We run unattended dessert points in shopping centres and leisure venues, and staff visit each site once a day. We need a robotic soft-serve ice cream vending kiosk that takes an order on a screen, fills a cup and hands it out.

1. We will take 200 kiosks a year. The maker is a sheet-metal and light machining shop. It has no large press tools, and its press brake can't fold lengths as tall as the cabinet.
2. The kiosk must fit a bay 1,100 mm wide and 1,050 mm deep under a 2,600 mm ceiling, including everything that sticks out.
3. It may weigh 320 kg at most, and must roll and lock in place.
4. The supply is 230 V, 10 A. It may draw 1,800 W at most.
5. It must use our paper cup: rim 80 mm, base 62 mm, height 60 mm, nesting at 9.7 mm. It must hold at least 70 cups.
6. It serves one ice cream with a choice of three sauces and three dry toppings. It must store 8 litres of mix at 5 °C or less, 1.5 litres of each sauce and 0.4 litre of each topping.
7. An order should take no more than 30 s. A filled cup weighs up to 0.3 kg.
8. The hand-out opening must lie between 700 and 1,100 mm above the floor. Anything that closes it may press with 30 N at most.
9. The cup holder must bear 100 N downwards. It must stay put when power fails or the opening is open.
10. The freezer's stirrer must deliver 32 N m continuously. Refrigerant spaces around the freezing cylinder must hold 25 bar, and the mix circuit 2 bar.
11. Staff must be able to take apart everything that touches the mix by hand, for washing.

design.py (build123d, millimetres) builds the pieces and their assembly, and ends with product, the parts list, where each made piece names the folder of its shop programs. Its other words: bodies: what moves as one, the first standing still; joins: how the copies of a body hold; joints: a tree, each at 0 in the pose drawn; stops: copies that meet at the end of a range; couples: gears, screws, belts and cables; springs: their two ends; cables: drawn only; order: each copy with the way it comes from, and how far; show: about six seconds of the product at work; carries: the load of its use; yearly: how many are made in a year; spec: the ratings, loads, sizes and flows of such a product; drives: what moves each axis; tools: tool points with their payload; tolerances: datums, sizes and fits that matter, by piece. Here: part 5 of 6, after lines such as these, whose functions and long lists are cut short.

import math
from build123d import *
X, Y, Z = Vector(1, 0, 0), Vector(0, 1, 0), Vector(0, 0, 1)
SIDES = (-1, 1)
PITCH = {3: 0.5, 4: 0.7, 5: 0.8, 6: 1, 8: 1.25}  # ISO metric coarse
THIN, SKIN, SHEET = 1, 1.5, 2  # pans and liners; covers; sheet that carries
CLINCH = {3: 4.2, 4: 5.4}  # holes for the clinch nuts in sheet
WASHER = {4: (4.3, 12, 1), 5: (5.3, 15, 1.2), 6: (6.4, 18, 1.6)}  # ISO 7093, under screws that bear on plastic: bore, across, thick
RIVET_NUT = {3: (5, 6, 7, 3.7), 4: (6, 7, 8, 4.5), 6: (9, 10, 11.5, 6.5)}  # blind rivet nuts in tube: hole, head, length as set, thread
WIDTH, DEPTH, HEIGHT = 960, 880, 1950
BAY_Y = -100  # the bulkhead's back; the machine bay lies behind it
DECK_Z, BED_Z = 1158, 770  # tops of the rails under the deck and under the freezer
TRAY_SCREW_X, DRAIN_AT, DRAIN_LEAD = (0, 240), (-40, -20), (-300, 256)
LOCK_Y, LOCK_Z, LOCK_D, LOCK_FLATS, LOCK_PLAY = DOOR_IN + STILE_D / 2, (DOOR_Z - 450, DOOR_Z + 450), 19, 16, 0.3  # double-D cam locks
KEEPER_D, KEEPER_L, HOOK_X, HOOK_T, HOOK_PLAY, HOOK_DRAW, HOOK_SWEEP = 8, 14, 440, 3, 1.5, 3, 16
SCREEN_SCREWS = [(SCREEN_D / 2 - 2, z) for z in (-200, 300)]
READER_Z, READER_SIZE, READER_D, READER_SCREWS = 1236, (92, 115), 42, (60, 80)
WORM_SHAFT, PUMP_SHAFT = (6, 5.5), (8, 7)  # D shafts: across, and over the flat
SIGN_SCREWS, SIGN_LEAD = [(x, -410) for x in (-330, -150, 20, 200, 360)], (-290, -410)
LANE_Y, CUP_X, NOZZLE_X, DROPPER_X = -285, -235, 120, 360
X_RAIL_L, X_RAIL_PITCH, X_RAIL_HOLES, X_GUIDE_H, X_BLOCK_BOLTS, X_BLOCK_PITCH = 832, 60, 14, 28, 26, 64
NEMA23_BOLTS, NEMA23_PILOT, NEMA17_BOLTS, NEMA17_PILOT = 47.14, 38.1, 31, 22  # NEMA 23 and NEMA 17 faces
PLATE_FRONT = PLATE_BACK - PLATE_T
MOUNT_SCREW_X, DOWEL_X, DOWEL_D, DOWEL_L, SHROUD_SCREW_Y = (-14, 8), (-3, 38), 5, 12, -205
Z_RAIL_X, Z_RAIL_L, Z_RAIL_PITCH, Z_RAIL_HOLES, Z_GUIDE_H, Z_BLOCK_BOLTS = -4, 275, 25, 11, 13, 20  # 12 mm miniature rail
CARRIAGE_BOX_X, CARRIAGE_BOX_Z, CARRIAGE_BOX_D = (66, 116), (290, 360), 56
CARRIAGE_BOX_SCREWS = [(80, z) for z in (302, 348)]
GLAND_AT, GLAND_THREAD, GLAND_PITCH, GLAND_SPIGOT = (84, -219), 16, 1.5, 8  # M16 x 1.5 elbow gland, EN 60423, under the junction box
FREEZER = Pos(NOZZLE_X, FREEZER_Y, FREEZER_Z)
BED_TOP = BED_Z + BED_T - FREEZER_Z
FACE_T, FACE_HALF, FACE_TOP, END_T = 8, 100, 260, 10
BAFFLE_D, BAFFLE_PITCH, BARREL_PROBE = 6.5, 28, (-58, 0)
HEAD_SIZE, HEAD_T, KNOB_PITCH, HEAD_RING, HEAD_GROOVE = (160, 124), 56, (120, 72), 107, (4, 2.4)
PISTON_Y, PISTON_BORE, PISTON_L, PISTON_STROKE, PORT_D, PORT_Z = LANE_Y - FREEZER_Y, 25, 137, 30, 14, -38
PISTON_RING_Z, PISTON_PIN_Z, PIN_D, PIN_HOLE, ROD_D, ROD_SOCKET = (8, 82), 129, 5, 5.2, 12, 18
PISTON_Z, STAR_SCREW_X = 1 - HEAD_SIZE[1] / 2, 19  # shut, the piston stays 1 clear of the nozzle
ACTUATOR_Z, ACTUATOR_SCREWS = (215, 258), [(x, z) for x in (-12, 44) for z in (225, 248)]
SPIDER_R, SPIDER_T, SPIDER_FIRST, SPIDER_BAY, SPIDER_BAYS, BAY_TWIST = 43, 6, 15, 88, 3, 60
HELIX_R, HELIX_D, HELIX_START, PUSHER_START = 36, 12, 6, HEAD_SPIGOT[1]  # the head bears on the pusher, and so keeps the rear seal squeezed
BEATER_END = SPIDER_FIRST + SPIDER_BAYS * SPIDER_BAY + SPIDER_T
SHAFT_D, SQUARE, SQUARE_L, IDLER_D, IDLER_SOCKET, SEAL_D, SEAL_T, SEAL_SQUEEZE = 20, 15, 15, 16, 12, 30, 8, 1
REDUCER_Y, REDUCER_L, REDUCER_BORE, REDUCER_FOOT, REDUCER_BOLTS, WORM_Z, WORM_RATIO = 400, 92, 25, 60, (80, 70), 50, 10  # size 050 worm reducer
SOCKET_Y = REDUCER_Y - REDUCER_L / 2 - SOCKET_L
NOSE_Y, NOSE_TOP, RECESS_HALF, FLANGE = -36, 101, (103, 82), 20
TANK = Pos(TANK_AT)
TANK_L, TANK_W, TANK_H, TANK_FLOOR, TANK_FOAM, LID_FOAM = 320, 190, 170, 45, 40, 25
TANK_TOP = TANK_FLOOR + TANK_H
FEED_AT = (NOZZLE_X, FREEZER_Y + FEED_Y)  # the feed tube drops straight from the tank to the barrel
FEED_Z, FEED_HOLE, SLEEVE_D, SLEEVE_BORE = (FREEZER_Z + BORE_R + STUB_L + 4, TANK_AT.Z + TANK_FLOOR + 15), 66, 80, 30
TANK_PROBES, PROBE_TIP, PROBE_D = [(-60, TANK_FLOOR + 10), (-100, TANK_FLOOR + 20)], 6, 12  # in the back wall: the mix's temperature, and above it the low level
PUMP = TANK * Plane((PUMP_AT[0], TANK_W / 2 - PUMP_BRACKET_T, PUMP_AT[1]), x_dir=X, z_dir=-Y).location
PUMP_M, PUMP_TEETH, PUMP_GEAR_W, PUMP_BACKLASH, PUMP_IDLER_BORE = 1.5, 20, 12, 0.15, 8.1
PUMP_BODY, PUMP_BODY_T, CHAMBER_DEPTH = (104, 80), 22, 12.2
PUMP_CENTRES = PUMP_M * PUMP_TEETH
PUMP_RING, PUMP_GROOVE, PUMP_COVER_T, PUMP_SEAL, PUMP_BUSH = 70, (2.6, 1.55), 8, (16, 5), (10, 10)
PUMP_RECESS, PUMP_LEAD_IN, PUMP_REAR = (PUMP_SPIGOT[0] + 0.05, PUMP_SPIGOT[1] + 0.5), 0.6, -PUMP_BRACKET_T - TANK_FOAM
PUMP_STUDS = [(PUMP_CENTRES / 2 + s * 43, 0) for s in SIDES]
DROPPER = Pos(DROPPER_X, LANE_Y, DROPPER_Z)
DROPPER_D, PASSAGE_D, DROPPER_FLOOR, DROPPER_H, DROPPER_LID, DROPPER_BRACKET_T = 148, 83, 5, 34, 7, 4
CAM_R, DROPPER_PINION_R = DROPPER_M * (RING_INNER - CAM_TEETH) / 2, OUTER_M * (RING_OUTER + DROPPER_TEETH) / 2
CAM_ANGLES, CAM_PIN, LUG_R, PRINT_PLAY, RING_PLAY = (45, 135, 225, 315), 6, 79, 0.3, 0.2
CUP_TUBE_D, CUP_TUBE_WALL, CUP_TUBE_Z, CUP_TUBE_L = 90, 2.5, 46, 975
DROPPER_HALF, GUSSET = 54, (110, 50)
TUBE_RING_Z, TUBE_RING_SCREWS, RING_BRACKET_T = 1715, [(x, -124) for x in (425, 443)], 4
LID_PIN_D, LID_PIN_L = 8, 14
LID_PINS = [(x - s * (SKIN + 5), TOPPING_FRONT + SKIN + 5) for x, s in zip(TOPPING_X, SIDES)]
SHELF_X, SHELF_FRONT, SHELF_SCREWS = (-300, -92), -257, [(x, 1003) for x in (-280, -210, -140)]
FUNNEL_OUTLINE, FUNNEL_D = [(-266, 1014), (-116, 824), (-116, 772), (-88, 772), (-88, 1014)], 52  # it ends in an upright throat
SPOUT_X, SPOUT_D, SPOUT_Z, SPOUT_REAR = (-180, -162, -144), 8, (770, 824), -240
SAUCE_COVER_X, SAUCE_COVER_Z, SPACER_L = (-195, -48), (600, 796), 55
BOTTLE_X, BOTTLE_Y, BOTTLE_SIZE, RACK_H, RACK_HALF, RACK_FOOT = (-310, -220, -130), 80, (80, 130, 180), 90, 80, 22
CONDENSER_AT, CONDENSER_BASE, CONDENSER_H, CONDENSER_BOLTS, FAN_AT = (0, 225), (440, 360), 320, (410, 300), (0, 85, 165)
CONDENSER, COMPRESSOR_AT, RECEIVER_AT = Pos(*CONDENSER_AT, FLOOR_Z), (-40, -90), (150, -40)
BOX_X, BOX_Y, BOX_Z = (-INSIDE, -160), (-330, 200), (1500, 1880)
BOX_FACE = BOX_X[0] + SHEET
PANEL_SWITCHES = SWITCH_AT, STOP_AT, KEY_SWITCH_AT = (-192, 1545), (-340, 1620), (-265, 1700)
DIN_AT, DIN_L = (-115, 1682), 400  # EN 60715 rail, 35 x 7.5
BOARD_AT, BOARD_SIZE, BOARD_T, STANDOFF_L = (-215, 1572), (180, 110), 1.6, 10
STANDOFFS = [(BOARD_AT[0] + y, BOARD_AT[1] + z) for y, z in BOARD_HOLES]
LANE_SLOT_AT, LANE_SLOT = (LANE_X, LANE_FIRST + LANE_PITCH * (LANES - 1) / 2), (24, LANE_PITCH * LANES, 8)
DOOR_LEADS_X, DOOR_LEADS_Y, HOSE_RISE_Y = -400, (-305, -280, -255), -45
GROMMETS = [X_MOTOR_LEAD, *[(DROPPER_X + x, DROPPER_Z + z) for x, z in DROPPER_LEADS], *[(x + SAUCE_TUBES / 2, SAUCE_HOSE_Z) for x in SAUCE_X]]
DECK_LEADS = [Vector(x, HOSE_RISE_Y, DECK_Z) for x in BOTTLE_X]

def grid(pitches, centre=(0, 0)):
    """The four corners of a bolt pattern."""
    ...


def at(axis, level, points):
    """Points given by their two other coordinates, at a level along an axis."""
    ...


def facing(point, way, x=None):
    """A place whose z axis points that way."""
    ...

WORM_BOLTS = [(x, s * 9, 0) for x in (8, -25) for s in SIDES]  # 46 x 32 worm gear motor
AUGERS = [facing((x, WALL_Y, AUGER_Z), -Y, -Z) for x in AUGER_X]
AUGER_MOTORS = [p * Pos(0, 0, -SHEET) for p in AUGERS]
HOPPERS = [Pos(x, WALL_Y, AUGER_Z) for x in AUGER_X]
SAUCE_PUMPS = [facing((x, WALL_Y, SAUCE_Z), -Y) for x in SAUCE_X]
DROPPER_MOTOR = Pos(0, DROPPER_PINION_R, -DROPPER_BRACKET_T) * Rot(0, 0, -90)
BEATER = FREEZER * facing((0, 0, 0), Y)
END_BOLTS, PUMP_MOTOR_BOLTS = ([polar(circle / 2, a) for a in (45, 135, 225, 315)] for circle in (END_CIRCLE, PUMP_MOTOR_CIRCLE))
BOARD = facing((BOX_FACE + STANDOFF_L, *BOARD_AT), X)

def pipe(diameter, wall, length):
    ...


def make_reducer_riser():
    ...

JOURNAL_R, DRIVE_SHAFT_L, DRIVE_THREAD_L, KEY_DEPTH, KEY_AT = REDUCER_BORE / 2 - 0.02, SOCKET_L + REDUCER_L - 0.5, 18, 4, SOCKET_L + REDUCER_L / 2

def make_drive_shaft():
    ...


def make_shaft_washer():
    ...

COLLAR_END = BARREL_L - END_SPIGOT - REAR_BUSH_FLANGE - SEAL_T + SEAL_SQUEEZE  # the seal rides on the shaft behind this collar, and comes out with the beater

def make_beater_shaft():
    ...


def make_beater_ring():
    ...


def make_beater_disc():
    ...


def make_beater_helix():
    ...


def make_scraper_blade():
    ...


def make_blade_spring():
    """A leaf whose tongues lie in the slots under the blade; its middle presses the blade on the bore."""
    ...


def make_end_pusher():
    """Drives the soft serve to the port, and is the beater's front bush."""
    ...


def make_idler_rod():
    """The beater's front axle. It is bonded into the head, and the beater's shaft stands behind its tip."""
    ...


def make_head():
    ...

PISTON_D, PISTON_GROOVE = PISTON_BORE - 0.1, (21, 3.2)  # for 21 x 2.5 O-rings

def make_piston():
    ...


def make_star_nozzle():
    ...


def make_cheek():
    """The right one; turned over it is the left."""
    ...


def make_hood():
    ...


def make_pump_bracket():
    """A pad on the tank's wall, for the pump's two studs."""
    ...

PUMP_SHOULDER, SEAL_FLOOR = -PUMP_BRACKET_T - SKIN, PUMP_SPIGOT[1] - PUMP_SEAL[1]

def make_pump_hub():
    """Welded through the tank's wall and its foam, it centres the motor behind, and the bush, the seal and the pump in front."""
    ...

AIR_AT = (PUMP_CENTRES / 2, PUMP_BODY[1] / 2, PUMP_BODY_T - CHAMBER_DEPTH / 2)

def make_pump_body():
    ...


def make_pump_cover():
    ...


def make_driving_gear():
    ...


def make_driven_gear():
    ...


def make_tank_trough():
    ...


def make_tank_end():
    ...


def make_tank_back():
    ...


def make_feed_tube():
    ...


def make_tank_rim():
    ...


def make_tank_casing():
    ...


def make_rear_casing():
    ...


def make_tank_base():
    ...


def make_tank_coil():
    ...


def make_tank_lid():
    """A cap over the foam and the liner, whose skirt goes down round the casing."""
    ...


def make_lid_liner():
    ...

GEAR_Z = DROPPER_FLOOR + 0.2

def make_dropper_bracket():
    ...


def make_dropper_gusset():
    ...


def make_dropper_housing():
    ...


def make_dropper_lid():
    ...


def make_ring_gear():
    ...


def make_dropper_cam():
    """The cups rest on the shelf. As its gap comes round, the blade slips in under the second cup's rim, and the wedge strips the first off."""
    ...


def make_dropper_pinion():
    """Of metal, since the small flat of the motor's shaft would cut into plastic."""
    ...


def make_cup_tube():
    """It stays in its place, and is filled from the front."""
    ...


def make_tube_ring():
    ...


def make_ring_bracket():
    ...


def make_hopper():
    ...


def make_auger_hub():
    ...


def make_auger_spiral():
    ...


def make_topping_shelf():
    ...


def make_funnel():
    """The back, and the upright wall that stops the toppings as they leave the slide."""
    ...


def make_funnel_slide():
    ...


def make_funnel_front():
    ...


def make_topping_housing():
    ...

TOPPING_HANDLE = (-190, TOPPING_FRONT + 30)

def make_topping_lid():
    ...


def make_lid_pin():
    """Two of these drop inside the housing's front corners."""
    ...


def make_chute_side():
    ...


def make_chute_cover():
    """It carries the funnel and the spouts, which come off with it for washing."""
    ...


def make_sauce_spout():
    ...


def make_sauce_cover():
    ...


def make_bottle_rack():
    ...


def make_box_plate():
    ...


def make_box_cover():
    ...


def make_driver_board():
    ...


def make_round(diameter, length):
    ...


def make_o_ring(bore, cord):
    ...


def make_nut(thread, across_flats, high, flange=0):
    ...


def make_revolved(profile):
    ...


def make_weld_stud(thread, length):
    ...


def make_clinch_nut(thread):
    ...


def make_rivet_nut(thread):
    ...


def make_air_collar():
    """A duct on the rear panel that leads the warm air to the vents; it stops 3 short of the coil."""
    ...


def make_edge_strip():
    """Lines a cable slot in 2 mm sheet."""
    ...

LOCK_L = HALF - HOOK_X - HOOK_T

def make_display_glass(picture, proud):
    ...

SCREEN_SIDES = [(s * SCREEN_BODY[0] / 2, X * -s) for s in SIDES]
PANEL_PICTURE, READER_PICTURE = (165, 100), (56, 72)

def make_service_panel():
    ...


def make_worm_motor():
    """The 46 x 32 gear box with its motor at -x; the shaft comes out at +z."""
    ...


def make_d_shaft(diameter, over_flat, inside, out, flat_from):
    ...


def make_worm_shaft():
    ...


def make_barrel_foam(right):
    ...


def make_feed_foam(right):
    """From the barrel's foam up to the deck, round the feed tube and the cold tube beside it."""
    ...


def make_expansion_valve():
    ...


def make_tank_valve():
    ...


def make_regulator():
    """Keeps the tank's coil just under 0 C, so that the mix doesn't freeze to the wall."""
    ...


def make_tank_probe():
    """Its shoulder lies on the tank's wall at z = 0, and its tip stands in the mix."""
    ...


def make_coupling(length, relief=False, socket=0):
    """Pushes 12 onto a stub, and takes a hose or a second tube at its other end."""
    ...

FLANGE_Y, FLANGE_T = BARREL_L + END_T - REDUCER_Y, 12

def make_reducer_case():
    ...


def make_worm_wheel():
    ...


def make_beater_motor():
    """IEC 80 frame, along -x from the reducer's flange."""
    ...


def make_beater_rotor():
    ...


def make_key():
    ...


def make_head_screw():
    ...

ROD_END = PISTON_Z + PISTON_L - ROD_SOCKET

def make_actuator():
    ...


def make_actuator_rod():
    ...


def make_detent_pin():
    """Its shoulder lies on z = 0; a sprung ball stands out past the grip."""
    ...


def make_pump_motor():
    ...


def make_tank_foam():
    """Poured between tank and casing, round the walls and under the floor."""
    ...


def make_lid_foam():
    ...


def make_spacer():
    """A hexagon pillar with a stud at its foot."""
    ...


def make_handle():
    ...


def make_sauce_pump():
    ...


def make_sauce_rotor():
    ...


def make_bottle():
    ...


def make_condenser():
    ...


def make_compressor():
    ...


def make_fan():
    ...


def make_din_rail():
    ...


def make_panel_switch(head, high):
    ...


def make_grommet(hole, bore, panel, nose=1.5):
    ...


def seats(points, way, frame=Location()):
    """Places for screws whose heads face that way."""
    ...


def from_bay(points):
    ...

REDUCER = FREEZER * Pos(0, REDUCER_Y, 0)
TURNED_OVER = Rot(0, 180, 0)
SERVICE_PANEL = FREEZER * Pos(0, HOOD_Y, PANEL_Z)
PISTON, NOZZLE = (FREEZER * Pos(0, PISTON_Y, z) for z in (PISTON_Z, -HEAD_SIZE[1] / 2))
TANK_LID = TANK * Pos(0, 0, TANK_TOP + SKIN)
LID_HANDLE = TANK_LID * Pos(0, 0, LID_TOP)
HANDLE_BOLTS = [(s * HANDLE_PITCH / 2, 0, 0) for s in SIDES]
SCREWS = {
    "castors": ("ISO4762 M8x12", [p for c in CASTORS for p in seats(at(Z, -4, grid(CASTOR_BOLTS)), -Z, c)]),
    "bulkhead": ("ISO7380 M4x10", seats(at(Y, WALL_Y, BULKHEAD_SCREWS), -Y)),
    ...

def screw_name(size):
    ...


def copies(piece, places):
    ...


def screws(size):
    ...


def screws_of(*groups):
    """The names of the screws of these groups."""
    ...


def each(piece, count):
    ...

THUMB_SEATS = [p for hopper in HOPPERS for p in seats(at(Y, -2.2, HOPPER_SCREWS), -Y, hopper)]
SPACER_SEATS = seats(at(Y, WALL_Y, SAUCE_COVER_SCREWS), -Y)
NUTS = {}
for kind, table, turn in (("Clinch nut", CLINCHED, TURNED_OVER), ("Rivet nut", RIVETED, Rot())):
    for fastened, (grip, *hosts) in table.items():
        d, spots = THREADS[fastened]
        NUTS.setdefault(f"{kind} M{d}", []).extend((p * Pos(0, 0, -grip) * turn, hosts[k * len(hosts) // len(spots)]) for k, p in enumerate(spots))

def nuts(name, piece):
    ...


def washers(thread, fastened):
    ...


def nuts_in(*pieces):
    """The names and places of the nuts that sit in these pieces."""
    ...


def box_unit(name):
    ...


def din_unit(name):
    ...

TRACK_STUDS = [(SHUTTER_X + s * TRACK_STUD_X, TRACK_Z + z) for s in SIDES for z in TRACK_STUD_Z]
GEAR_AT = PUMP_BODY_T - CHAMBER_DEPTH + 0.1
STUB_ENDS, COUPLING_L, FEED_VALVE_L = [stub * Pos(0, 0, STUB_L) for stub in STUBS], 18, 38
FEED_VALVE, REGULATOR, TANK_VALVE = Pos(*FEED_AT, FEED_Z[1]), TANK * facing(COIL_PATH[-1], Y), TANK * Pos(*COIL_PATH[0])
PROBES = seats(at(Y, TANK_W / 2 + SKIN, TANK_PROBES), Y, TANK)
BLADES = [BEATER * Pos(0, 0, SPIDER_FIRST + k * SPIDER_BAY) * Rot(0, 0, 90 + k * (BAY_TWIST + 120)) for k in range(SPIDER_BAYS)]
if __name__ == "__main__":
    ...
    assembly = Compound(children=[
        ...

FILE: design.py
        STUB_ENDS[0] * make_expansion_valve(),  # Expansion valve-1
        STUB_ENDS[2] * make_coupling(16, socket=12),  # Feed union-1
        Pos(*FEED_AT, FEED_Z[0]) * make_feed_tube(),  # Feed tube-1
        FEED_VALVE * make_coupling(FEED_VALVE_L, relief=True),  # Feed valve-1
        *copies(make_coupling(COUPLING_L), STUB_ENDS[3:]),  # Hose coupling
        FREEZER * make_barrel_foam(False),  # Left insulation-1
        FREEZER * make_barrel_foam(True),  # Right insulation-1
        Pos(*FEED_AT) * make_feed_foam(False),  # Left sleeve-1
        Pos(*FEED_AT) * make_feed_foam(True),  # Right sleeve-1
        BEATER * Pos(0, 0, COLLAR_END) * pipe(SEAL_D, (SEAL_D - SHAFT_D + 0.5) / 2, SEAL_T),  # Barrel seal-1
        FREEZER * facing((BARREL_PROBE[0], FACE_T, BARREL_PROBE[1]), Y) * make_round(PROBE_D, 10),  # Barrel probe-1
        *copies(make_reducer_riser(), [REDUCER * Pos(0, s * REDUCER_BOLTS[1] / 2, BED_TOP) for s in SIDES]),  # Reducer riser
        REDUCER * make_reducer_case(),  # Reducer case-1
        REDUCER * make_worm_wheel(),  # Worm wheel-1
        REDUCER * Pos(-80, 0, WORM_Z) * make_beater_motor(),  # Beater motor-1
        REDUCER * facing((-80, 0, WORM_Z), -X) * make_beater_rotor(),  # Rotor and worm-1
        BEATER * Pos(0, 0, SOCKET_Y) * make_drive_shaft(),  # Drive shaft-1
        BEATER * Pos(REDUCER_BORE / 2 - KEY_DEPTH, 0, REDUCER_Y) * make_key(),  # Drive key-1
        BEATER * Pos(0, 0, REDUCER_Y + REDUCER_L / 2) * make_shaft_washer(),  # Shaft washer-1
        BEATER * make_beater_shaft(),  # Beater shaft-1
        *copies(make_beater_ring(), [BEATER * Pos(0, 0, SPIDER_FIRST + k * SPIDER_BAY) * Rot(0, 0, k * BAY_TWIST) for k in range(SPIDER_BAYS)]),  # Beater ring
        BEATER * Pos(0, 0, BEATER_END - SPIDER_T) * Rot(0, 0, SPIDER_BAYS * BAY_TWIST) * make_beater_disc(),  # Beater disc-1
        *copies(make_beater_helix(), [BEATER * Pos(0, 0, HELIX_START) * Rot(0, 0, a - (SPIDER_FIRST + SPIDER_T / 2 - HELIX_START) * BAY_TWIST / SPIDER_BAY) for a in (0, 120, 240)]),  # Beater helix
        *copies(make_scraper_blade(), BLADES),  # Scraper blade
        *copies(make_blade_spring(), BLADES),  # Blade spring
        BEATER * Pos(0, 0, PUSHER_START) * make_end_pusher(),  # End pusher-1
        BEATER * make_idler_rod(),  # Idler rod-1
        FREEZER * make_head(),  # Head-1
        BEATER * Pos(0, 0, -0.9) * make_o_ring(104, 3),  # Head O-ring-1
        *copies(make_head_screw(), seats(at(Y, -HEAD_T, grid(KNOB_PITCH)), -Y, FREEZER)),  # Head screw
        PISTON * make_piston(),  # Piston-1
        *copies(make_o_ring(21, 2.5), [PISTON * Pos(0, 0, z) for z in PISTON_RING_Z]),  # Piston O-ring
        PISTON * facing((0, -PISTON_D / 2, PISTON_PIN_Z), -Y) * make_detent_pin(),  # Piston pin-1
        NOZZLE * make_star_nozzle(),  # Star nozzle-1
        *copies(make_revolved([(0, -10), (1.5, -10), (1.5, 0), (3, 0), (3, 3), (6, 3), (6, 7.5), (0, 7.5)]), seats([(s * STAR_SCREW_X, 0, -3) for s in SIDES], -Z, NOZZLE)),  # Nozzle screw
        FREEZER * make_actuator(),  # Draw actuator-1
        FREEZER * Pos(0, PISTON_Y, ROD_END) * make_actuator_rod(),  # Actuator rod-1
        *copies(make_cheek(), [FREEZER * Pos(0, 0, (NOSE_TOP + BED_TOP) / 2) * turn for turn in (TURNED_OVER, Rot())]),  # Cheek
        FREEZER * make_hood(),  # Hood-1
        SERVICE_PANEL * make_service_panel(),  # Service panel-1
        SERVICE_PANEL * make_display_glass(PANEL_PICTURE, 4.5),  # Service panel glass-1
        # Mix pump, tank and refrigeration
        PUMP * make_pump_bracket(),  # Pump bracket-1
        *copies(make_weld_stud(6, 40), [PUMP * Pos(*p) for p in PUMP_STUDS]),  # Pump stud
        PUMP * make_pump_hub(),  # Pump hub-1
        PUMP * Pos(0, 0, PUMP_REAR) * make_pump_motor(),  # Pump motor-1
        PUMP * Pos(0, 0, PUMP_REAR) * make_d_shaft(*PUMP_SHAFT, 29.9, 65.5, 52),  # Pump motor shaft-1
        PUMP * make_pump_body(),  # Pump body-1
        PUMP * Pos(0, 0, SEAL_FLOOR) * pipe(PUMP_SEAL[0], 4, PUMP_SEAL[1]),  # Pump seal-1
        PUMP * Pos(0, 0, SEAL_FLOOR - PUMP_BUSH[1]) * pipe(PUMP_BUSH[0], 0.97, PUMP_BUSH[1]),  # Pump bush-1
        PUMP * Pos(PUMP_CENTRES, 0, 0) * make_round(8, PUMP_BODY_T),  # Pump pin-1
        PUMP * facing(AIR_AT, Y) * make_revolved([(1, -5), (2.5, -5), (2.5, 0), (4.5, 0), (4.5, 18), (1, 18)]),  # Air valve-1
        PUMP * Pos(0, 0, GEAR_AT) * make_driving_gear(),  # Driving gear-1
        PUMP * Pos(PUMP_CENTRES, 0, GEAR_AT) * Rot(0, 0, 180 / PUMP_TEETH) * make_driven_gear(),  # Driven gear-1
        PUMP * Pos(PUMP_CENTRES / 2, 0, PUMP_BODY_T - PUMP_GROOVE[1] / 2) * make_o_ring(68, 2),  # Pump O-ring-1
        PUMP * Pos(0, 0, PUMP_BODY_T) * make_pump_cover(),  # Pump cover-1
        *copies(make_revolved([(3, 0), (6, 0), (6, 7.8), (12, 7.8), (12, 13.8), (3, 13.8)]), [PUMP * Pos(*p, PUMP_BODY_T + PUMP_COVER_T) for p in PUMP_STUDS]),  # Hand nut
        TANK * make_tank_trough(),  # Tank trough-1
        TANK * Rot(0, 0, 180) * Pos(0, TANK_W / 2, 0) * make_tank_end(),  # Tank end-1
        TANK * Pos(0, TANK_W / 2, 0) * make_tank_back(),  # Tank back-1
        TANK * Pos(0, 0, TANK_TOP) * make_tank_rim(),  # Tank rim-1
        TANK * make_tank_casing(),  # Tank casing-1
        TANK * make_rear_casing(),  # Rear casing-1
        TANK * make_tank_base(),  # Tank base-1
        TANK * make_tank_coil(),  # Tank coil-1
        TANK_VALVE * make_tank_valve(),  # Tank valve-1
        REGULATOR * make_regulator(),  # Pressure regulator-1
        PROBES[0] * make_tank_probe(),  # Mix probe-1
        PROBES[1] * make_tank_probe(),  # Level probe-1
        TANK * make_tank_foam(),  # Tank foam-1
        TANK_LID * make_tank_lid(),  # Tank lid-1
        TANK_LID * make_lid_foam(),  # Lid foam-1
        TANK_LID * make_lid_liner(),  # Lid liner-1
        *copies(make_handle(), [LID_HANDLE * Pos(0, 0, SKIN), Pos(*TOPPING_HANDLE, DECK_Z + SKIN)]),  # Handle
        CONDENSER * make_condenser(),  # Condenser-1
        CONDENSER * Pos(*COMPRESSOR_AT, SHEET) * make_compressor(),  # Compressor-1
        CONDENSER * facing(FAN_AT, Y) * make_fan(),  # Condenser fan-1
        CONDENSER * make_air_collar(),  # Air collar-1
        # Cup dropper
        DROPPER * make_dropper_bracket(),  # Dropper bracket-1
        *copies(make_dropper_gusset(), [DROPPER * Pos(s * (DROPPER_HALF + SHEET / 2), 0, 0) for s in SIDES]),  # Dropper gusset
        DROPPER * make_dropper_housing(),  # Dropper housing-1
        DROPPER * Pos(0, 0, DROPPER_H) * make_dropper_lid(),  # Dropper lid-1
        DROPPER * Pos(0, 0, GEAR_Z) * make_ring_gear(),  # Ring gear-1
        *copies(make_dropper_cam(), [DROPPER * Rot(0, 0, a) * Pos(CAM_R, 0, GEAR_Z) for a in CAM_ANGLES]),  # Dropper cam
        DROPPER * DROPPER_MOTOR * Pos(0, 0, DROPPER_BRACKET_T + GEAR_Z) * make_dropper_pinion(),  # Dropper pinion-1
        DROPPER * DROPPER_MOTOR * make_worm_motor(),  # Dropper motor-1
        DROPPER * DROPPER_MOTOR * make_worm_shaft(),  # Dropper motor shaft-1
        DROPPER * Pos(0, 0, CUP_TUBE_Z) * make_cup_tube(),  # Cup tube-1
        Pos(DROPPER_X, LANE_Y, TUBE_RING_Z) * make_tube_ring(),  # Tube ring-1
        Pos(0, 0, TUBE_RING_Z) * make_ring_bracket(),  # Ring bracket-1
        # Toppings and sauces
        *copies(make_worm_motor(), AUGER_MOTORS),  # Auger motor
        *copies(make_worm_shaft(), AUGER_MOTORS),  # Auger motor shaft
        *copies(make_auger_hub(), AUGERS),  # Auger hub
        *copies(make_auger_spiral(), [p * Pos(0, 0, 15) for p in AUGERS]),  # Auger spiral
        *copies(make_hopper(), HOPPERS),  # Hopper
        *copies(make_revolved([(0, -8), (2, -8), (2, 0), (4, 0), (4, 5), (7, 5), (7, 9), (0, 9)]), THUMB_SEATS),  # Thumb screw
        make_topping_shelf(),  # Topping shelf-1
        Pos(0, SHELF_FRONT, 0) * make_funnel(),  # Funnel-1
        Pos(0, SHELF_FRONT, 0) * make_funnel_slide(),  # Funnel slide-1
        Pos(0, SHELF_FRONT - FUNNEL_D, 0) * make_funnel_front(),  # Funnel front-1
        make_topping_housing(),  # Topping housing-1
        Pos(0, 0, DECK_Z) * make_topping_lid(),  # Topping lid-1
        *copies(make_lid_pin(), [Pos(*p, DECK_Z - LID_PIN_L) for p in LID_PINS]),  # Lid pin
        make_chute_side(),  # Chute side-1
        make_chute_cover(),  # Chute cover-1
        *copies(make_sauce_spout(), [Pos(x, LANE_Y, SPOUT_Z[0]) for x in SPOUT_X]),  # Sauce spout
        *copies(make_sauce_pump(), SAUCE_PUMPS),  # Sauce pump
        *copies(make_sauce_rotor(), SAUCE_PUMPS),  # Sauce rotor
        make_sauce_cover(),  # Sauce cover-1
        *copies(make_spacer(), SPACER_SEATS),  # Spacer
        Pos(0, BOTTLE_Y, DECK_Z + SHEET) * make_bottle_rack(),  # Bottle rack-1
        *copies(make_bottle(), [Pos(x, BOTTLE_Y, DECK_Z + SHEET) for x in BOTTLE_X]),  # Sauce bottle
        # Electrical box
        make_box_plate(),  # Box plate-1
        make_box_cover(),  # Box cover-1
        box_unit("Power supply"),  # Power supply-1
        box_unit("Ordering computer"),  # Ordering computer-1
        box_unit("Inverter"),  # Inverter-1
        box_unit("X driver"),  # X driver-1
        box_unit("Z driver"),  # Z driver-1
        box_unit("Terminal strip"),  # Terminal strip-1
        facing((BOX_FACE, *DIN_AT), X) * make_din_rail(),  # DIN rail-1
        din_unit("Breaker"),  # Breaker-1
        din_unit("Compressor contactor"),  # Compressor contactor-1
        din_unit("Stop contactor"),  # Stop contactor-1
        din_unit("Safety relay"),  # Safety relay-1
        din_unit("PLC"),  # PLC-1
        *copies(pipe(CLINCH[3], (CLINCH[3] - 3) / 2, SHEET + STANDOFF_L), seats(at(X, BOX_X[0], STANDOFFS), X)),  # Standoff
        BOARD * make_driver_board(),  # Driver board-1
        facing((SWITCH_AT[0], BOX_Y[0], SWITCH_AT[1]), -Y) * make_panel_switch(34, 24),  # Main switch-1
        facing((STOP_AT[0], BOX_Y[0], STOP_AT[1]), -Y) * make_panel_switch(40, 30),  # Stop button-1
        facing((KEY_SWITCH_AT[0], BOX_Y[0], KEY_SWITCH_AT[1]), -Y) * make_panel_switch(26, 20),  # Wash switch-1
        *copies(make_nut(22, 27, 5), seats(at(Y, BOX_Y[0] + SKIN, PANEL_SWITCHES), Y)),  # Switch nut
        *copies(make_edge_strip(), [Pos(*LANE_SLOT_AT, z) for z in (DECK_Z, BOX_Z[0])]),  # Edge strip
        *copies(make_grommet(16, 12, SHEET), [Pos(DOOR_LEADS_X, y, BOX_Z[0] + SHEET) for y in DOOR_LEADS_Y] + from_bay([DRAIN_LEAD])),  # Grommet
        *copies(make_grommet(12, 8, SHEET), [*seats(at(Y, BAY_Y, GROMMETS), Y), *seats(DECK_LEADS, -Z), facing((*SIGN_LEAD, HEIGHT - SHEET), -Z)]),  # Small grommet
        # Screws
        *copies(make_nut(6, 10, 6, 14), seats(at(Z, -SHEET, grid(CONDENSER_BOLTS)), -Z, CONDENSER)),  # Large flange nut
        *nuts("Clinch nut M3", make_clinch_nut(3)),  # Clinch nut M3
        *nuts("Clinch nut M4", make_clinch_nut(4)),  # Clinch nut M4
        *nuts("Rivet nut M3", make_rivet_nut(3)),  # Rivet nut M3
        *nuts("Rivet nut M4", make_rivet_nut(4)),  # Rivet nut M4
        *nuts("Rivet nut M6", make_rivet_nut(6)),  # Rivet nut M6
        *washers(4, "sign face"),  # Washer M4
        *washers(5, "screen"),  # Washer M5
        *washers(6, "hangers"),  # Washer M6
        *screws("ISO10642 M3x8"),  # Countersunk screw M3x8
        *screws("ISO10642 M3x12"),  # Countersunk screw M3x12
        *screws("ISO4762 M3x8"),  # Cap screw M3x8
        *screws("ISO4762 M3x10"),  # Cap screw M3x10
        *screws("ISO4762 M3x14"),  # Cap screw M3x14
        *screws("ISO4762 M3x16"),  # Cap screw M3x16
        *screws("ISO4762 M3x20"),  # Cap screw M3x20
        *screws("ISO4762 M4x12"),  # Cap screw M4x12
        *screws("ISO4762 M4x14"),  # Cap screw M4x14
        *screws("ISO4762 M4x16"),  # Cap screw M4x16
        *screws("ISO4762 M4x30"),  # Cap screw M4x30
        *screws("ISO4762 M4x45"),  # Cap screw M4x45
        *screws("ISO4762 M5x12"),  # Cap screw M5x12
        *screws("ISO4762 M6x12"),  # Cap screw M6x12
        *screws("ISO4762 M6x16"),  # Cap screw M6x16
        *screws("ISO4762 M8x12"),  # Cap screw M8x12
        *screws("ISO4762 M8x20"),  # Cap screw M8x20
        *screws("ISO7380 M3x6"),  # Button screw M3x6
        *screws("ISO7380 M3x8"),  # Button screw M3x8
        *screws("ISO7380 M4x6"),  # Button screw M4x6
        *screws("ISO7380 M4x8"),  # Button screw M4x8
        *screws("ISO7380 M4x10"),  # Button screw M4x10
        *screws("ISO7380 M4x12"),  # Button screw M4x12
        *screws("ISO7380 M4x16"),  # Button screw M4x16
        *screws("ISO7380 M5x8"),  # Button screw M5x8
        *screws("ISO7380 M5x10"),  # Button screw M5x10
        *screws("ISO7380 M5x16"),  # Button screw M5x16
        *screws("ISO7380 M6x10"),  # Button screw M6x10
        *screws("ISO7380 M6x16"),  # Button screw M6x16
        *screws("ISO7380 M8x40"),  # Button screw M8x40
    ])


# ---- The product
def one(*pieces):
    return [f"{piece}-1" for piece in pieces]


def made(material, finish, *names):
    return {name: {"folder": name.lower().replace(" ", "_"), "material": material, "finish": finish} for name in names}


def bought(name, material, finish, grams, *threads, **more):
    return {"bought": name, "material": material, "finish": finish, "grams": grams, **({"threads": [t for ts in threads for t in ts]} if threads else {}), **more}


def thread(points, way, d, length, male=False, pitch=None):
    return [{"male": male, "d": d, "pitch": pitch or PITCH[d], "from": list(Vector(p)), "to": list(Vector(p) + way * length)} for p in points]


ORIGIN = [(0, 0, 0)]
BLUE, WHITE, BLACK, STAINLESS = "#4cc2fc paint", "white paint", "black paint", "stainless steel"
CASTOR = "twin-wheel machine castor, swivel with brake, 75 mm, plate 110 x 80, 200 kg"
LOCK = "quarter-turn key lock, double-D 19 x 16, 36 long, with square drive, stops at both ends"
MONITOR = "32 inch open-frame monitor with side mounts, capacitive touch through 6 mm glass, 24 V 40 W"
READER = "card and contactless payment terminal, MDB, 24 V 8 W"
HMI = "7 inch service touch panel, 24 V 5 W"
X_GUIDE = "profile rail 15, 832 long, with two standard carriages, 11.4 kN"
Z_GUIDE = "miniature profile rail 12, 275 long, with a long carriage, 3.72 kN"
X_STEPPER = "NEMA 23 stepper motor 57 x 56, D shaft 8, 1.2 N m, 2.8 A, with spring brake 24 V 4 W, 0.3 N m"
Z_STEPPER = "lead screw stepper motor NEMA 17 x 48, Tr8 x 8, 302 long, 0.55 N m, 2 A, with spring brake 24 V 4 W, 0.3 N m"
GEARED_MOTOR = "worm reducer size 050, 10:1, output flange 160, with IEC 80 induction motor 230 V 0.75 kW 1400 rpm"
ACTUATOR = "screw linear actuator 24 V 1.5 A, 400 N, 25 mm/s, stroke 30, with end switches"
PUMP_MOTOR = "planetary gear motor 42 mm, with flange and long stainless shaft, 24 V 1.8 A, 420 rpm, 0.6 N m"
WORM_DRIVE = "JGY-370 worm gear motor, 24 V 0.6 A, 60 rpm, 0.28 N m"

DROPPER_DRIVE = "JGY-370 worm gear motor, 24 V 0.6 A, 30 rpm, 0.5 N m, with Hall encoder"
SAUCE_DRIVE = "peristaltic pump with gear motor 24 V 0.4 A, 300 rpm, 0.1 N m"
COOLING = "refrigeration condensing unit R404A, 230 V 850 W, with fan motor, drier, pressure switch and overload cut-out"
WORM_THREADS = thread(WORM_BOLTS, -Z, 3, 6)

PIECES = {
    **made("mild steel S235", BLACK, "Base end", "Base side", "Castor pad"),
    **made("mild steel S235", BLUE, "Hinge post", "Lock post", "Rear post", "Left mid post", "Right mid post", "Side rail", "Cross rail", "Bed rail", "Deck rail",
           "Keeper pin", "Strap lug", "Hinge stile", "Lock stile", "Window stiffener", "Box rail", "Hanger lug"),
    **made("steel DC01", BLUE, "Floor", "Roof", "Roof rib", "Ring bracket", "Door face", "Top cap", "Bottom cap", "Door back", "Sign box"),
    **made("aluminium 5052-H32", BLUE, "Lower rear panel", "Upper rear panel"),
    **made("aluminium 5052-H32", WHITE, "Side panel", "Box plate", "Box cover"),
    **made("stainless steel 304", STAINLESS, "Bulkhead", "Access cover", "Drip plate", "Deck", "Lock hook", "Hatch plate", "Motor cover", "Shroud", "Cup arm", "Freezer bed",
           "Front plate", "End plate", "Barrel", "Jacket", "Jacket ring", "Stub", "Drive shaft", "Shaft washer", "Beater shaft", "Beater ring", "Beater disc", "Beater helix",
           "Idler rod", "Cheek", "Hood", "Pump bracket", "Pump body", "Pump cover", "Tank trough", "Tank end", "Tank rim", "Tank casing", "Tank base", "Tank lid",
           "Dropper bracket", "Auger hub", "Auger spiral", "Topping shelf", "Funnel", "Funnel front", "Topping housing", "Topping lid", "Chute side", "Chute cover",
           "Sauce spout", "Sauce cover", "Bottle rack", "Drip pan", "Pan end", "Bay tray", "Tray end", "Booth floor", "Booth roof", "Drive knee", "Motor flap", "Jacket baffle",
           "Pump hub", "Tank back", "Rear casing", "Feed tube", "Lid liner", "Dropper gusset", "Funnel slide", "Lid pin"),
    "Blade spring": made("stainless spring steel 301", STAINLESS, "Blade spring")["Blade spring"] | {"flexible": True},
    **made("aluminium 6063-T6", "aluminium", "Glazing bar", "X beam"),
    **made("aluminium 6061-T6", "aluminium", "Saddle", "Belt clamp", "Z motor mount", "Z steady", "Slider", "Reducer riser"),
    **made("aluminium 6061-T6", "black anodised aluminium", "Drive block", "Idler block", "Carriage plate"),
    **made("acetal (POM)", "white plastic", "Shutter track", "Shutter rack", "Shutter pinion", "Cup seat", "Scraper blade", "End pusher", "Piston", "Star nozzle",
           "Driving gear", "Driven gear"),
    **made("acrylic", "clear", "Head", "Cup tube", "Tube ring"),
    **made("PC", "clear", "Screen hanger"),
    **made("acrylic", "white plastic", "Hatch bezel"),
    **made("ABS", "white plastic", "Shutter"),
    **made("acrylic", "#4cc2fc plastic", "Sign face"),
    **made("acrylic", "#e8899b plastic", "Sign cone"),
    **made("acrylic", "#f7c9d8 plastic", "Sign sundae"),
    **made("acrylic", "#d4d4d6 plastic", "Spoon notice"),
    **made("PA12", "black plastic", "Dropper housing", "Dropper lid", "Ring gear", "Dropper cam"),
    **made("stainless steel 304", STAINLESS, "Dropper pinion"),
    **made("PP", "white plastic", "Hopper"),
    **made("copper", "copper", "Tank coil"),
    **made("FR4", "green plastic", "Driver board"),
    **{screw_name(size): {"bought": size, "finish": STAINLESS} for size, places in SCREWS.values()},
    "Pulley set screw": {"bought": "ISO4026 M4x8"},
    **{f"Clinch nut M{d}": {"bought": f"CLINCH M{d}", "material": "stainless steel 17-4PH, hardened", "finish": STAINLESS} for d in CLINCH},  # the kind for stainless sheet
    **{f"Rivet nut M{d}": bought(f"blind rivet nut M{d}, small countersunk head", "stainless steel 304", STAINLESS, d * d / 14, thread([(0, 0, -length)], Z, d, threaded))
       for d, (hole, head, length, threaded) in RIVET_NUT.items()},
    "Standoff": {"bought": "STANDOFF M3x12"},
    "Magnet": {"bought": "MAGNET 6x5"},
    "Piston pin": bought("detent pin 5 x 25 with ring, stainless", "stainless steel 304", STAINLESS, 7),
    "Pump pin": {"bought": "ISO2338 8x22", "finish": STAINLESS},
    "Dowel pin": {"bought": f"ISO2338 {DOWEL_D}x{DOWEL_L}", "finish": STAINLESS},
    "Hand nut": {"bought": "DIN466 M6", "finish": STAINLESS},
    "Head O-ring": {"bought": "ORING 104x3", "material": "silicone", "finish": "white rubber"},
    "Piston O-ring": {"bought": "ORING 21x2.5", "material": "silicone"},
    "Pump O-ring": {"bought": "ORING 68x2", "material": "silicone", "finish": "white rubber"},
    "Castor fork": bought(CASTOR, "steel", BLACK, 740),
    "Castor wheel": bought(CASTOR, "PA6", "black plastic", 230),
    "Hinge pin half": bought("weld-on drop hinge 14 x 80, pin half", "mild steel S235", BLUE, 55),
    "Hinge socket half": bought("weld-on drop hinge 14 x 80, socket half", "mild steel S235", BLUE, 35),
    "Lower insect screen": bought("insect mesh 336 x 280", "stainless steel 304", "grey", 40),
    "Floor insect screen": bought("insect mesh 644 x 433", "stainless steel 304", "grey", 120),
    "Air collar": bought("foam strip 20 x 35, self-adhesive", "foam", "black rubber", 40),
    "Strap eye": bought("eye terminal, swaged on 3 mm wire rope, hole 6.5", "stainless steel 304", STAINLESS, 9),
    "Earth terminal": bought("insulated ring lug M4 for 2.5 mm2, its barrel set up clear of the face", "copper", "tin", 0.8),
    "Glazing tape": bought("rubber glazing strip 9 x 2, self-adhesive", "rubber EPDM", "black rubber", 30),
    "Screen gasket": bought("foam tape 8 x 1, self-adhesive", "foam", "black rubber", 4),
    "Spacer": bought("hexagon standoff M3 x 55, male and female", "stainless steel 304", STAINLESS, 11, thread(ORIGIN, -Z, 3, 6, True), thread([(0, 0, SPACER_L)], -Z, 3, 8)),
    "Edge strip": bought("rubber edge strip for a 2 mm panel, by the metre", "rubber", "black rubber", 7),
    "Upper insect screen": bought("insect mesh 448 x 120", "stainless steel 304", "grey", 30),
    "Mains inlet": bought("IEC 60320 C20 mains inlet 250 V 16 A, screw flange", "PA6", "black plastic", 20),
    "Door seal": bought("hollow EPDM sponge seal 15 x 18, self-adhesive", "foam", "black rubber", 250),
    "Chamber light": bought("RGB LED light bar 24 V 20 W, 1400 long", "aluminium", "white plastic", 210),
    "Sign light": bought("LED light bar 24 V 7 W, 700 long", "aluminium", "white plastic", 105),
    "Track stud": bought("weld stud M4 x 30, ISO 13918 PT", "mild steel S235", "steel", 2.5, thread([(0, 0, 2)], Z, 4, 28, True)),
    "Pump stud": bought("weld stud M6 x 40, ISO 13918 PT, stainless", "stainless steel 304", STAINLESS, 8, thread([(0, 0, 2)], Z, 6, 38, True)),
    "Flange nut": bought("flange nut M4, DIN 6923", "steel", "zinc steel", 1.5, thread(ORIGIN, Z, 4, 4.7)),
    **{f"Washer M{d}": bought(f"large washer M{d}, ISO 7093", "stainless steel 304", STAINLESS, round(t * outside ** 2 / 180, 1)) for d, (bore, outside, t) in WASHER.items()},
    "Large flange nut": bought("flange nut M6, DIN 6923, serrated", "steel", "zinc steel", 3.5, thread(ORIGIN, Z, 6, 6)),
    "Lock barrel": bought(LOCK, "zinc", "chrome", 45, thread(ORIGIN, -Z, LOCK_D, LOCK_L - 1, True, 1)),
    "Lock plug": bought(LOCK, "brass", "chrome", 35, thread([(0, 0, -LOCK_L - HOOK_T + 0.2)], Z, 5, 11.8)),
    "Lock nut": bought("thin nut M19 x 1", "steel", "zinc steel", 3, thread(ORIGIN, Z, LOCK_D, 3, pitch=1)),
    "Window trim": bought("glazing trim 26 x 8, by the metre", "rubber EPDM", "black rubber", 850),
    "Window glass": bought("toughened glass 6 mm, 620 x 1682, round corners", "glass", "clear", 15600),
    "Screen case": bought(MONITOR, "steel", BLACK, 7500, *[thread(at(X, x, SCREEN_SCREWS), way, 5, 10) for x, way in SCREEN_SIDES]),
    "Screen glass": bought(MONITOR, "glass", "#fdf3f6 plastic", 2000),
    "Card reader": bought(READER, "PC-ABS", "#e8dc14 plastic", 330, thread(at(Y, 0, grid(READER_SCREWS)), -Y, 4, 10)),
    "Reader glass": bought(READER, "glass", "#26262a plastic", 20),
    "Door junction box": bought("junction box 110 x 80 x 36, with keyed sockets and a 0.75 A electronic current limiter for the shutter motor", "ABS", "grey plastic", 160),
    "Soft edge": bought("sponge rubber edge strip 5 x 6", "foam", "black rubber", 2),
    "Shutter motor": bought(WORM_DRIVE, "zinc", "zinc steel", 150, WORM_THREADS),
    "Shutter motor shaft": bought(WORM_DRIVE, "steel", "steel", 8),
    "Position sensor": bought("Hall proximity sensor 24 V, 3 mT, 18 x 30 x 12", "PBT-GF30", "#e07a1c plastic", 15),
    "Interlock switch": bought("magnetic safety interlock switch, two channels, 24 V 1 A, 18 x 30 x 12", "PBT-GF30", "yellow plastic", 15),
    "Door magnet": bought("actuating magnet in a case 18 x 30 x 12", "PBT-GF30", "yellow plastic", 20),
    "Light sensor": bought("photoelectric sensor 24 V, 18 x 30 x 12", "PBT-GF30", "black plastic", 15),
    "X rail": bought(X_GUIDE, "bearing steel", "ground steel", 1210),
    "X guide block": bought(X_GUIDE, "bearing steel", "ground steel", 180, thread(at(Z, X_GUIDE_H, grid((X_BLOCK_BOLTS, X_BLOCK_BOLTS))), -Z, 4, 5)),
    "X buffer": bought("rubber buffer pad 9 x 26 x 7", "rubber", "black rubber", 2),
    "X motor": bought(X_STEPPER, "laminated steel", BLACK, 672),
    "X motor shaft": bought(X_STEPPER, "steel", "steel", 38),
    "X brake": bought(X_STEPPER, "steel", BLACK, 170),
    "Drive pulley": bought("timing pulley HTD 5M, 20 teeth, 15 mm belt, bore 8", "aluminium", "aluminium", 45, thread([(4, 0, 14)], X, 4, 7.5)),
    "Idler pulley": bought("idler pulley HTD 5M, 20 teeth, with two ball bearings, bore 8", "aluminium", "aluminium", 50),
    "Idler axle": bought("shoulder screw 8 x 25, M6, ISO 7379", "steel", "blackened steel", 17, thread(ORIGIN, -Z, 6, 11, True)),
    "Timing belt": bought("timing belt HTD 5M, 15 wide, open, 1882 long", "rubber", "black rubber", 110, flexible=True),
    "Wall cord grip": bought("rubber cord grip for a 16 mm hole, 2 mm panel", "rubber", "black rubber", 5),
    "Carriage cord grip": bought("rubber cord grip for a 16 mm hole, 6 mm panel", "rubber", "black rubber", 5),
    "X coiled cord": bought("retractile coiled cable, 10 x 0.5 mm2, PUR, reverse-wound to close with 1.5 N, 230 closed, extends to 920", "TPU", "black rubber", 290, flexible=True),
    "Z coiled cord": bought("retractile coiled cable, 3 x 0.14 mm2, PUR", "TPU", "black rubber", 35, flexible=True),
    "Carriage junction box": bought("junction box with keyed sockets, 50 x 70 x 56", "aluminium", "aluminium", 130, thread(at(Y, PLATE_FRONT, CARRIAGE_BOX_SCREWS), -Y, 4, 10),
                                    thread(at(Z, CARRIAGE_BOX_Z[0], [GLAND_AT]), Z, GLAND_THREAD, GLAND_SPIGOT + 2, pitch=GLAND_PITCH)),
    "Elbow gland": bought("90 degree swivel cable gland M16 x 1.5, for cable of 5 to 10 mm", "PA6", "white plastic", 10, thread(ORIGIN, Z, GLAND_THREAD, GLAND_SPIGOT, True, GLAND_PITCH)),
    "Z rail": bought(Z_GUIDE, "bearing steel", "ground steel", 180),
    "Z guide block": bought(Z_GUIDE, "bearing steel", "ground steel", 54, thread(at(Z, Z_GUIDE_H, grid((Z_BLOCK_BOLTS, Z_BLOCK_BOLTS))), -Z, 3, 3.5)),
    "Steady bush": bought("flanged plastic bush 8 x 10 x 10", "PA6", "grey plastic", 1),
    "Z buffer": bought("rubber buffer 10 x 10, self-adhesive", "rubber", "black rubber", 1),
    "Z motor": bought(Z_STEPPER, "laminated steel", BLACK, 364, thread(at(Z, 0, grid((NEMA17_BOLTS, NEMA17_BOLTS))), -Z, 3, 4.5)),
    "Z brake": bought(Z_STEPPER, "steel", BLACK, 170),
    "Lead screw": bought(Z_STEPPER, "stainless steel 304", "rolled steel", 110),
    "Lead nut": bought(Z_STEPPER, "brass", "brass", 14),
    "Paper cup": bought("paper cup 80 x 60, with a spoon in its base", "card", "#7fd6dc plastic", 8, prop=True),
    "Expansion valve": bought("thermostatic expansion valve with solenoid valve 24 V 8 W", "brass", "brass", 420),
    "Tank valve": bought("solenoid valve 24 V 8 W with capillary, solder end 8", "brass", "brass", 160),
    "Feed valve": bought("push-on check valve for 10 mm tube, with O-ring, clip and spring relief valve set to 2 bar, food grade", "acetal (POM)", "white plastic", 35),
    "Feed union": bought("push-on union for 10 mm tube, with O-ring and clip at each end, food grade", "acetal (POM)", "white plastic", 10),
    "Pressure regulator": bought("evaporator pressure regulator with check valve, R404A, solder end 8", "brass", "brass", 400),
    "Hose coupling": bought("push-on hose coupling for 10 mm tube, with O-ring and clip, food grade", "acetal (POM)", "white plastic", 10),
    "Left insulation": bought("polyurethane foam pipe shell 120 x 168, left half", "foam", "#e6dcb4 plastic", 65),
    "Right insulation": bought("polyurethane foam pipe shell 120 x 168, right half", "foam", "#e6dcb4 plastic", 65),
    "Left sleeve": bought("polyurethane foam pipe shell 30 x 80, left half", "foam", "#e6dcb4 plastic", 18),
    "Right sleeve": bought("polyurethane foam pipe shell 30 x 80, right half", "foam", "#e6dcb4 plastic", 18),
    "Rear bush": bought("flanged plastic bush 20 x 23 x 15, food grade", "PA6", "white plastic", 2),
    "Barrel seal": bought("axial face seal 20 x 30 x 8, food grade", "rubber FKM", "black rubber", 6),
    "Barrel probe": bought("surface temperature probe with NTC thermistor", "PBT-GF30", "black plastic", 6),
    "Mix probe": bought("immersion temperature probe with NTC thermistor, stainless tip 6 x 28", "stainless steel 304", STAINLESS, 20),
    "Level probe": bought("conductive level sensor 24 V, stainless tip 6 x 28", "stainless steel 304", STAINLESS, 20),
    "Reducer case": bought(GEARED_MOTOR, "aluminium", "#3b6fb0 paint", 3000, thread(at(Z, -REDUCER_FOOT, grid(REDUCER_BOLTS)), Z, 8, 14),
                           thread(at(Y, FLANGE_Y, END_BOLTS), Y, 8, FLANGE_T)),
    "Worm wheel": bought(GEARED_MOTOR, "bronze", "bronze", 850),
    "Beater motor": bought(GEARED_MOTOR, "aluminium", "grey paint", 7400),
    "Rotor and worm": bought(GEARED_MOTOR, "steel", "steel", 3350),
    "Drive key": bought("parallel key 8 x 7 x 50, DIN 6885 A", "steel C45", "steel", 21),
    "Head screw": bought("three-wing hand screw M8 x 65", "stainless steel 304", "black plastic", 55, thread([(0, 0, -HEAD_T - FACE_T - 1)], Z, 8, 25, True)),
    "Draw actuator": bought(ACTUATOR, "aluminium", "grey plastic", 620, thread(at(Y, 0, ACTUATOR_SCREWS), -Y, 4, 10)),
    "Actuator rod": bought(ACTUATOR, "stainless steel 304", STAINLESS, 90),
    "Service panel": bought(HMI, "ABS", "#e6e6e0 plastic", 520),
    "Service panel glass": bought(HMI, "glass", "#f3c6e0 plastic", 80),
    "Pump motor": bought(PUMP_MOTOR, "steel", "zinc steel", 680),
    "Pump motor shaft": bought(PUMP_MOTOR, "stainless steel 304", "steel", 37),
    "Pump seal": bought("shaft seal 8 x 16 x 5, pressure type, food grade", "rubber FKM", "black rubber", 2),
    "Pump bush": bought("plastic bush 8 x 10 x 10", "PA6", "white plastic", 0.4),
    "Air valve": bought("air inlet check valve M5, with 0.3 mm jet and sealing ring", "stainless steel 304", STAINLESS, 8, thread(ORIGIN, -Z, 5, 5, True)),
    "Tank foam": bought("two-part polyurethane foam resin", "polyurethane resin foam", "#e6dcb4 plastic", 475),
    "Lid foam": bought("closed-cell foam board 25 mm", "foam", "#e6dcb4 plastic", 95),
    "Handle": bought("bow handle, 96 centres, with M4 brass inserts", "PA6", "black plastic", 22, thread(HANDLE_BOLTS, Z, 4, 9)),
    "Condenser": bought(COOLING, "steel", BLACK, 12500),
    "Compressor": bought(COOLING, "steel", BLACK, 21000),
    "Condenser fan": bought(COOLING, "aluminium", "aluminium", 300),
    "Dropper motor": bought(DROPPER_DRIVE, "zinc", "zinc steel", 160, WORM_THREADS),
    "Dropper motor shaft": bought(DROPPER_DRIVE, "steel", "steel", 8),
    "Auger motor": bought(WORM_DRIVE, "zinc", "zinc steel", 150, WORM_THREADS),
    "Auger motor shaft": bought(WORM_DRIVE, "steel", "steel", 8),
    "Thumb screw": bought("knurled thumb screw M4 x 8, head 14", "stainless steel 304", STAINLESS, 7, thread(ORIGIN, -Z, 4, 8, True)),
    "Nozzle screw": bought("knurled thumb screw M3 x 10, head 12", "stainless steel 304", STAINLESS, 5, thread(ORIGIN, -Z, 3, 10, True)),
    "Sauce pump": bought(SAUCE_DRIVE, "PC", "grey plastic", 190),
    "Sauce rotor": bought(SAUCE_DRIVE, "acetal (POM)", "white plastic", 12),
    "Sauce bottle": bought("sauce bottle 1.7 l with a hose cap", "PP", "white plastic", 130),
    "Power supply": bought("enclosed power supply 230 V to 24 V 350 W, 14.6 A", "aluminium", "aluminium", 760),
    "Ordering computer": bought("fanless ARM computer 24 V 12 W, with 4G, HDMI, RS-232 and MDB", "aluminium", BLACK, 450),
    "Inverter": bought("frequency inverter 230 V 0.75 kW, 4 A", "PC-ABS", "dark grey plastic", 950),
    "X driver": bought("stepper driver 24 V 4.2 A", "aluminium", BLACK, 230),
    "Z driver": bought("stepper driver 24 V 2.2 A", "aluminium", BLACK, 200),
    "Terminal strip": bought("plug-in terminal strip, 26 keyed sockets, 250 V 16 A, with earth bar and fused 24 V outlets", "PA6", "green plastic", 380),
    "DIN rail": bought("DIN rail 35 x 7.5, 400 long", "steel", "zinc steel", 130),
    "Breaker": bought("residual current breaker with overcurrent trip, 230 V 16 A, 30 mA, DIN clip", "PA6", "white plastic", 210),
    "Compressor contactor": bought("contactor 230 V 12 A, coil 24 V, DIN clip", "PA6", "grey plastic", 330),
    "Stop contactor": bought("contactor, four poles and a feedback contact, 25 A, coil 24 V, DIN clip", "PA6", "grey plastic", 380),
    "Safety relay": bought("safety relay 24 V 3 W, two zones, contacts 6 A, with monitored reset, DIN clip", "PA6", "yellow plastic", 290),
    "PLC": bought("PLC 24 V, 24 inputs, 24 transistor outputs, 2 pulse axes, 2 NTC inputs, 1 analogue input, DIN clip", "PC-ABS", "light grey plastic", 620),
    "Main switch": bought("rotary main switch 22 mm, two poles, 250 V 20 A", "PA6", "black plastic", 60, thread(ORIGIN, -Z, 22, 55, True, 1.5)),
    "Stop button": bought("emergency stop button 22 mm, twist release, 2 NC, 24 V 6 A", "PA6", "red plastic", 55, thread(ORIGIN, -Z, 22, 55, True, 1.5)),
    "Wash switch": bought("key switch 22 mm, 24 V 6 A", "PA6", "black plastic", 50, thread(ORIGIN, -Z, 22, 55, True, 1.5)),
    "Switch nut": bought("panel nut M22 x 1.5", "PA6", "black plastic", 2, thread(ORIGIN, Z, 22, 5, pitch=1.5)),
    "Small grommet": bought("rubber grommet for a 12 mm hole, 2 mm panel", "rubber", "black rubber", 0.6),
    "Grommet": bought("rubber grommet for a 16 mm hole, 2 mm panel", "rubber", "black rubber", 1),
}

LIFT_PARTS = one("Z guide block", "Lead nut", "Slider", "Cup arm", "Cup seat", "Paper cup", "Light sensor") + ["Magnet-2"] + screws_of("slider", "lead nut", "arm", "seat", "seat sensor")
CARRIAGE_PARTS = (one("Saddle", "Belt clamp", "Carriage plate", "Carriage junction box", "Elbow gland", "Carriage cord grip", "Z rail", "Z motor mount", "Z steady", "Steady bush",
                      "Z motor", "Z brake", "Shroud", "Z coiled cord") + each("Dowel pin", 4) + each("X guide block", 2) + each("Z buffer", 2) + ["Position sensor-2", "Magnet-1"]
                  + screws_of("saddle", "carriage plate", "belt clamp", "z rail", "z mounts", "z motor", "z sensor", "shroud", "carriage box"))
*FRAME_GROMMETS, SIGN_GROMMET = each("Small grommet", len(GROMMETS + DECK_LEADS) + 1)
WALL_GROMMETS, DECK_GROMMETS = FRAME_GROMMETS[:len(GROMMETS)], FRAME_GROMMETS[len(GROMMETS):]
HATCH_SENSOR_NAMES = ["Light sensor-3", "Light sensor-4", "Interlock switch-3", "Position sensor-3"]
DOOR_STUDS = each("Track stud", len(TRACK_STUDS))
DOOR_NUTS, SIGN_NUT_NAMES = each("Flange nut", len(DOOR_STUDS)), ["Flange nut-9", "Flange nut-10"]
DOOR_PARTS = (one("Door face", "Hinge stile", "Lock stile", "Top cap", "Bottom cap", "Window trim", "Window glass", "Screen case", "Screen glass", "Screen gasket", "Card reader",
                  "Reader glass", "Spoon notice", "Hatch bezel", "Box rail", "Door junction box", "Hatch plate", "Shutter motor", "Sign box", "Sign face", "Sign cone", "Sign sundae", "Door magnet")
              + [c for piece in ("Door back", "Glazing tape", "Screen hanger", "Hanger lug", "Lock barrel", "Lock nut", "Window stiffener", "Glazing bar", "Shutter track", "Sign light") for c in each(piece, 2)] + each("Hinge socket half", 3)
              + DOOR_STUDS + DOOR_NUTS + SIGN_NUT_NAMES + HATCH_SENSOR_NAMES + [SIGN_GROMMET, "Strap lug-2", "Strap eye-2", "Earth terminal-5", *nuts_in(*one("Hatch plate", "Sign box", "Hinge stile", "Lock stile"))]
              + each("Washer M4", 2) + each("Washer M5", 4) + each("Washer M6", 4)
              + screws_of("glazing bars", "door box", "screen", "hangers", "reader", "shutter motor", "hatch sensors", "sign", "sign face", "door magnet", "door eye", "door earth"))
BODIES = {
    "frame": one("Floor"), "carriage": CARRIAGE_PARTS, "lift": LIFT_PARTS, "door": DOOR_PARTS,
    "x rotor": one("X motor shaft", "Drive pulley", "Pulley set screw"), "x idler": one("Idler pulley"), "z screw": one("Lead screw"),
    "piston": one("Piston", "Piston pin", "Actuator rod") + each("Piston O-ring", 2),
    "beater": one("Worm wheel", "Drive shaft", "Drive key", "Shaft washer", "Beater shaft", "Barrel seal", "Beater disc", "End pusher") + screws_of("drive shaft")
    + [c for piece in ("Beater ring", "Beater helix", "Scraper blade", "Blade spring") for c in each(piece, 3)],
    "beater rotor": one("Rotor and worm"), "mix pump": one("Pump motor shaft", "Driving gear"), "pump idler": one("Driven gear"), "fan": one("Condenser fan"),
    "separator": one("Dropper motor shaft", "Dropper pinion"), "ring": one("Ring gear"),
    "shutter": one("Shutter", "Soft edge", "Shutter rack") + each("Magnet", 5)[3:] + screws_of("rack"), "shutter pinion": one("Shutter motor shaft", "Shutter pinion"),
    **{f"cam {k}": [f"Dropper cam-{k}"] for k in (1, 2, 3, 4)},
    **{f"auger {k}": [f"Auger motor shaft-{k}", f"Auger hub-{k}", f"Auger spiral-{k}"] for k in (1, 2, 3)},
    **{f"sauce {k}": [f"Sauce rotor-{k}"] for k in (1, 2, 3)},
    **{f"lock {k}": [f"Lock plug-{k}", f"Lock hook-{k}", screws_of("lower hook", "upper hook")[k - 1]] for k in (1, 2)},
}


def join(kind, first, *others):
    return [[first, other, kind] for other in others]


# Frame and door: MIG. Stainless sheet and tube: TIG. Studs: capacitor discharge. Copper and brass on stainless: silver solder.
JOINS = [
    *[j for k in (1, 2) for j in join("weld", f"Base side-{k}", *each("Base end", 2), *each("Cross rail", 3), f"Castor pad-{2 * k - 1}", f"Castor pad-{2 * k}")],
    *[j for k, post in ((1, "Hinge post-1"), (2, "Lock post-1")) for j in join("weld", post, f"Side rail-{k}", f"Side rail-{k + 2}", "Cross rail-1", "Cross rail-4")],
    *[j for k in (1, 2) for j in join("weld", f"Rear post-{k}", f"Side rail-{k}", f"Side rail-{k + 2}", "Cross rail-3", "Cross rail-5", "Bed rail-2", "Deck rail-2")],
    *[j for k, post in ((1, "Left mid post-1"), (2, "Right mid post-1")) for j in join("weld", post, f"Side rail-{k}", f"Side rail-{k + 2}", "Bed rail-1", "Deck rail-1")],
    *join("weld", "Cross rail-2", *each("Side rail", 2)), *join("weld", "Floor-1", "Cross rail-1", "Cross rail-3"),
    *join("weld", "Roof-1", "Cross rail-4", "Cross rail-5", "Side rail-3", "Side rail-4", *each("Roof rib", 2)),
    *join("weld", "Lock post-1", *each("Keeper pin", 2)), *join("weld", "Hinge post-1", *each("Hinge pin half", 3)), *join("weld", "Right mid post-1", "Ring bracket-1"),
    *join("weld", "Strap lug-1", "Hinge post-1", "Floor-1"), *join("weld", "Strap lug-2", "Hinge stile-1", "Door face-1"),
    *[[host, f"{name}-{k + 1}", "press" if name.startswith("Clinch") else "crimp"] for name, rows in NUTS.items() for k, (place, host) in enumerate(rows)],
    *join("press", "Box plate-1", *each("Standoff", len(STANDOFFS))), *[[host, f"Magnet-{k + 1}", "glue"] for k, host in enumerate(one("Saddle", "Slider", "Head"))],
    *join("glue", "Floor-1", "Floor insect screen-1"), *join("glue", "Window glass-1", *each("Glazing tape", 2)), *join("glue", "Screen case-1", "Screen gasket-1"),
    *join("weld", "Drip pan-1", *each("Pan end", 2)), *join("rests", "Drip pan-1", "Floor-1"), *join("rests", "Drip plate-1", "Drip pan-1"),
    *join("weld", "Bay tray-1", *each("Tray end", 2), "Stub-4"), *join("weld", "Booth floor-1", "Booth roof-1"),
    *join("snap", "Deck-1", "Edge strip-1"), *join("snap", "Box plate-1", "Edge strip-2"),
    *join("glue", "Lower rear panel-1", "Lower insect screen-1", "Air collar-1"), *join("glue", "Upper rear panel-1", "Upper insect screen-1"),
    *join("glue", "Hinge post-1", "Door seal-1", "Chamber light-1"), *join("glue", "Lock post-1", "Door seal-1", "Chamber light-2"),
    *join("weld", "Door face-1", *one("Hinge stile", "Lock stile", "Top cap", "Bottom cap")),
    *join("weld", "Door face-1", *each("Window stiffener", 2), "Box rail-1", *DOOR_STUDS),
    *join("weld", "Top cap-1", "Door back-1", "Hinge stile-1", "Lock stile-1"), *join("weld", "Bottom cap-1", "Door back-2", "Hinge stile-1", "Lock stile-1"),
    *join("weld", "Hinge stile-1", *each("Hinge socket half", 3)), *join("weld", "Top cap-1", *each("Hanger lug", 2)),
    *join("glue", "Door face-1", *one("Window trim", "Window glass", "Spoon notice", "Hatch bezel")),
    *join("glue", "Sign box-1", "Sign face-1", *each("Sign light", 2)), *join("glue", "Sign face-1", "Sign cone-1", "Sign sundae-1"),
    *join("glue", "Shutter-1", "Soft edge-1"), *join("press", "Shutter motor shaft-1", "Shutter pinion-1"),
    *join("glue", "Idler block-1", "X buffer-1"), *join("glue", "Drive block-1", "X buffer-2"),
    *join("glue", "Z motor mount-1", "Z buffer-1"), *join("glue", "Z steady-1", "Z buffer-2"), *join("press", "Z steady-1", "Steady bush-1"),
    *join("press", "Carriage plate-1", *each("Dowel pin", 4)),
    *join("snap", "Bulkhead-1", "Wall cord grip-1"), *join("snap", "Carriage plate-1", "Carriage cord grip-1"), *join("snap", "Box plate-1", *each("Grommet", 3)),
    *join("snap", "Bulkhead-1", *WALL_GROMMETS, "Grommet-4"), *join("snap", "Deck-1", *DECK_GROMMETS), *join("snap", "Top cap-1", SIGN_GROMMET),
    *join("rests", "Paper cup-1", "Cup seat-1"),
    *join("weld", "Barrel-1", "Front plate-1", "End plate-1", "Stub-3", "Jacket baffle-1", *each("Jacket ring", 2)), *join("weld", "Jacket-1", *each("Jacket ring", 2), *each("Stub", 2)),
    *join("weld", "Freezer bed-1", "Front plate-1"), *join("solder", "Stub-1", "Expansion valve-1"),
    *join("glue", "Jacket-1", "Left insulation-1", "Right insulation-1"), *join("glue", "Deck-1", "Left sleeve-1", "Right sleeve-1"), *join("glue", "Front plate-1", "Barrel probe-1"),
    *join("press", "End plate-1", "Rear bush-1"), *join("press", "Beater shaft-1", "Barrel seal-1"),
    *[j for helix in each("Beater helix", 3) for j in join("weld", helix, *each("Beater ring", 3), "Beater disc-1")], *join("weld", "Beater disc-1", "Beater shaft-1"),
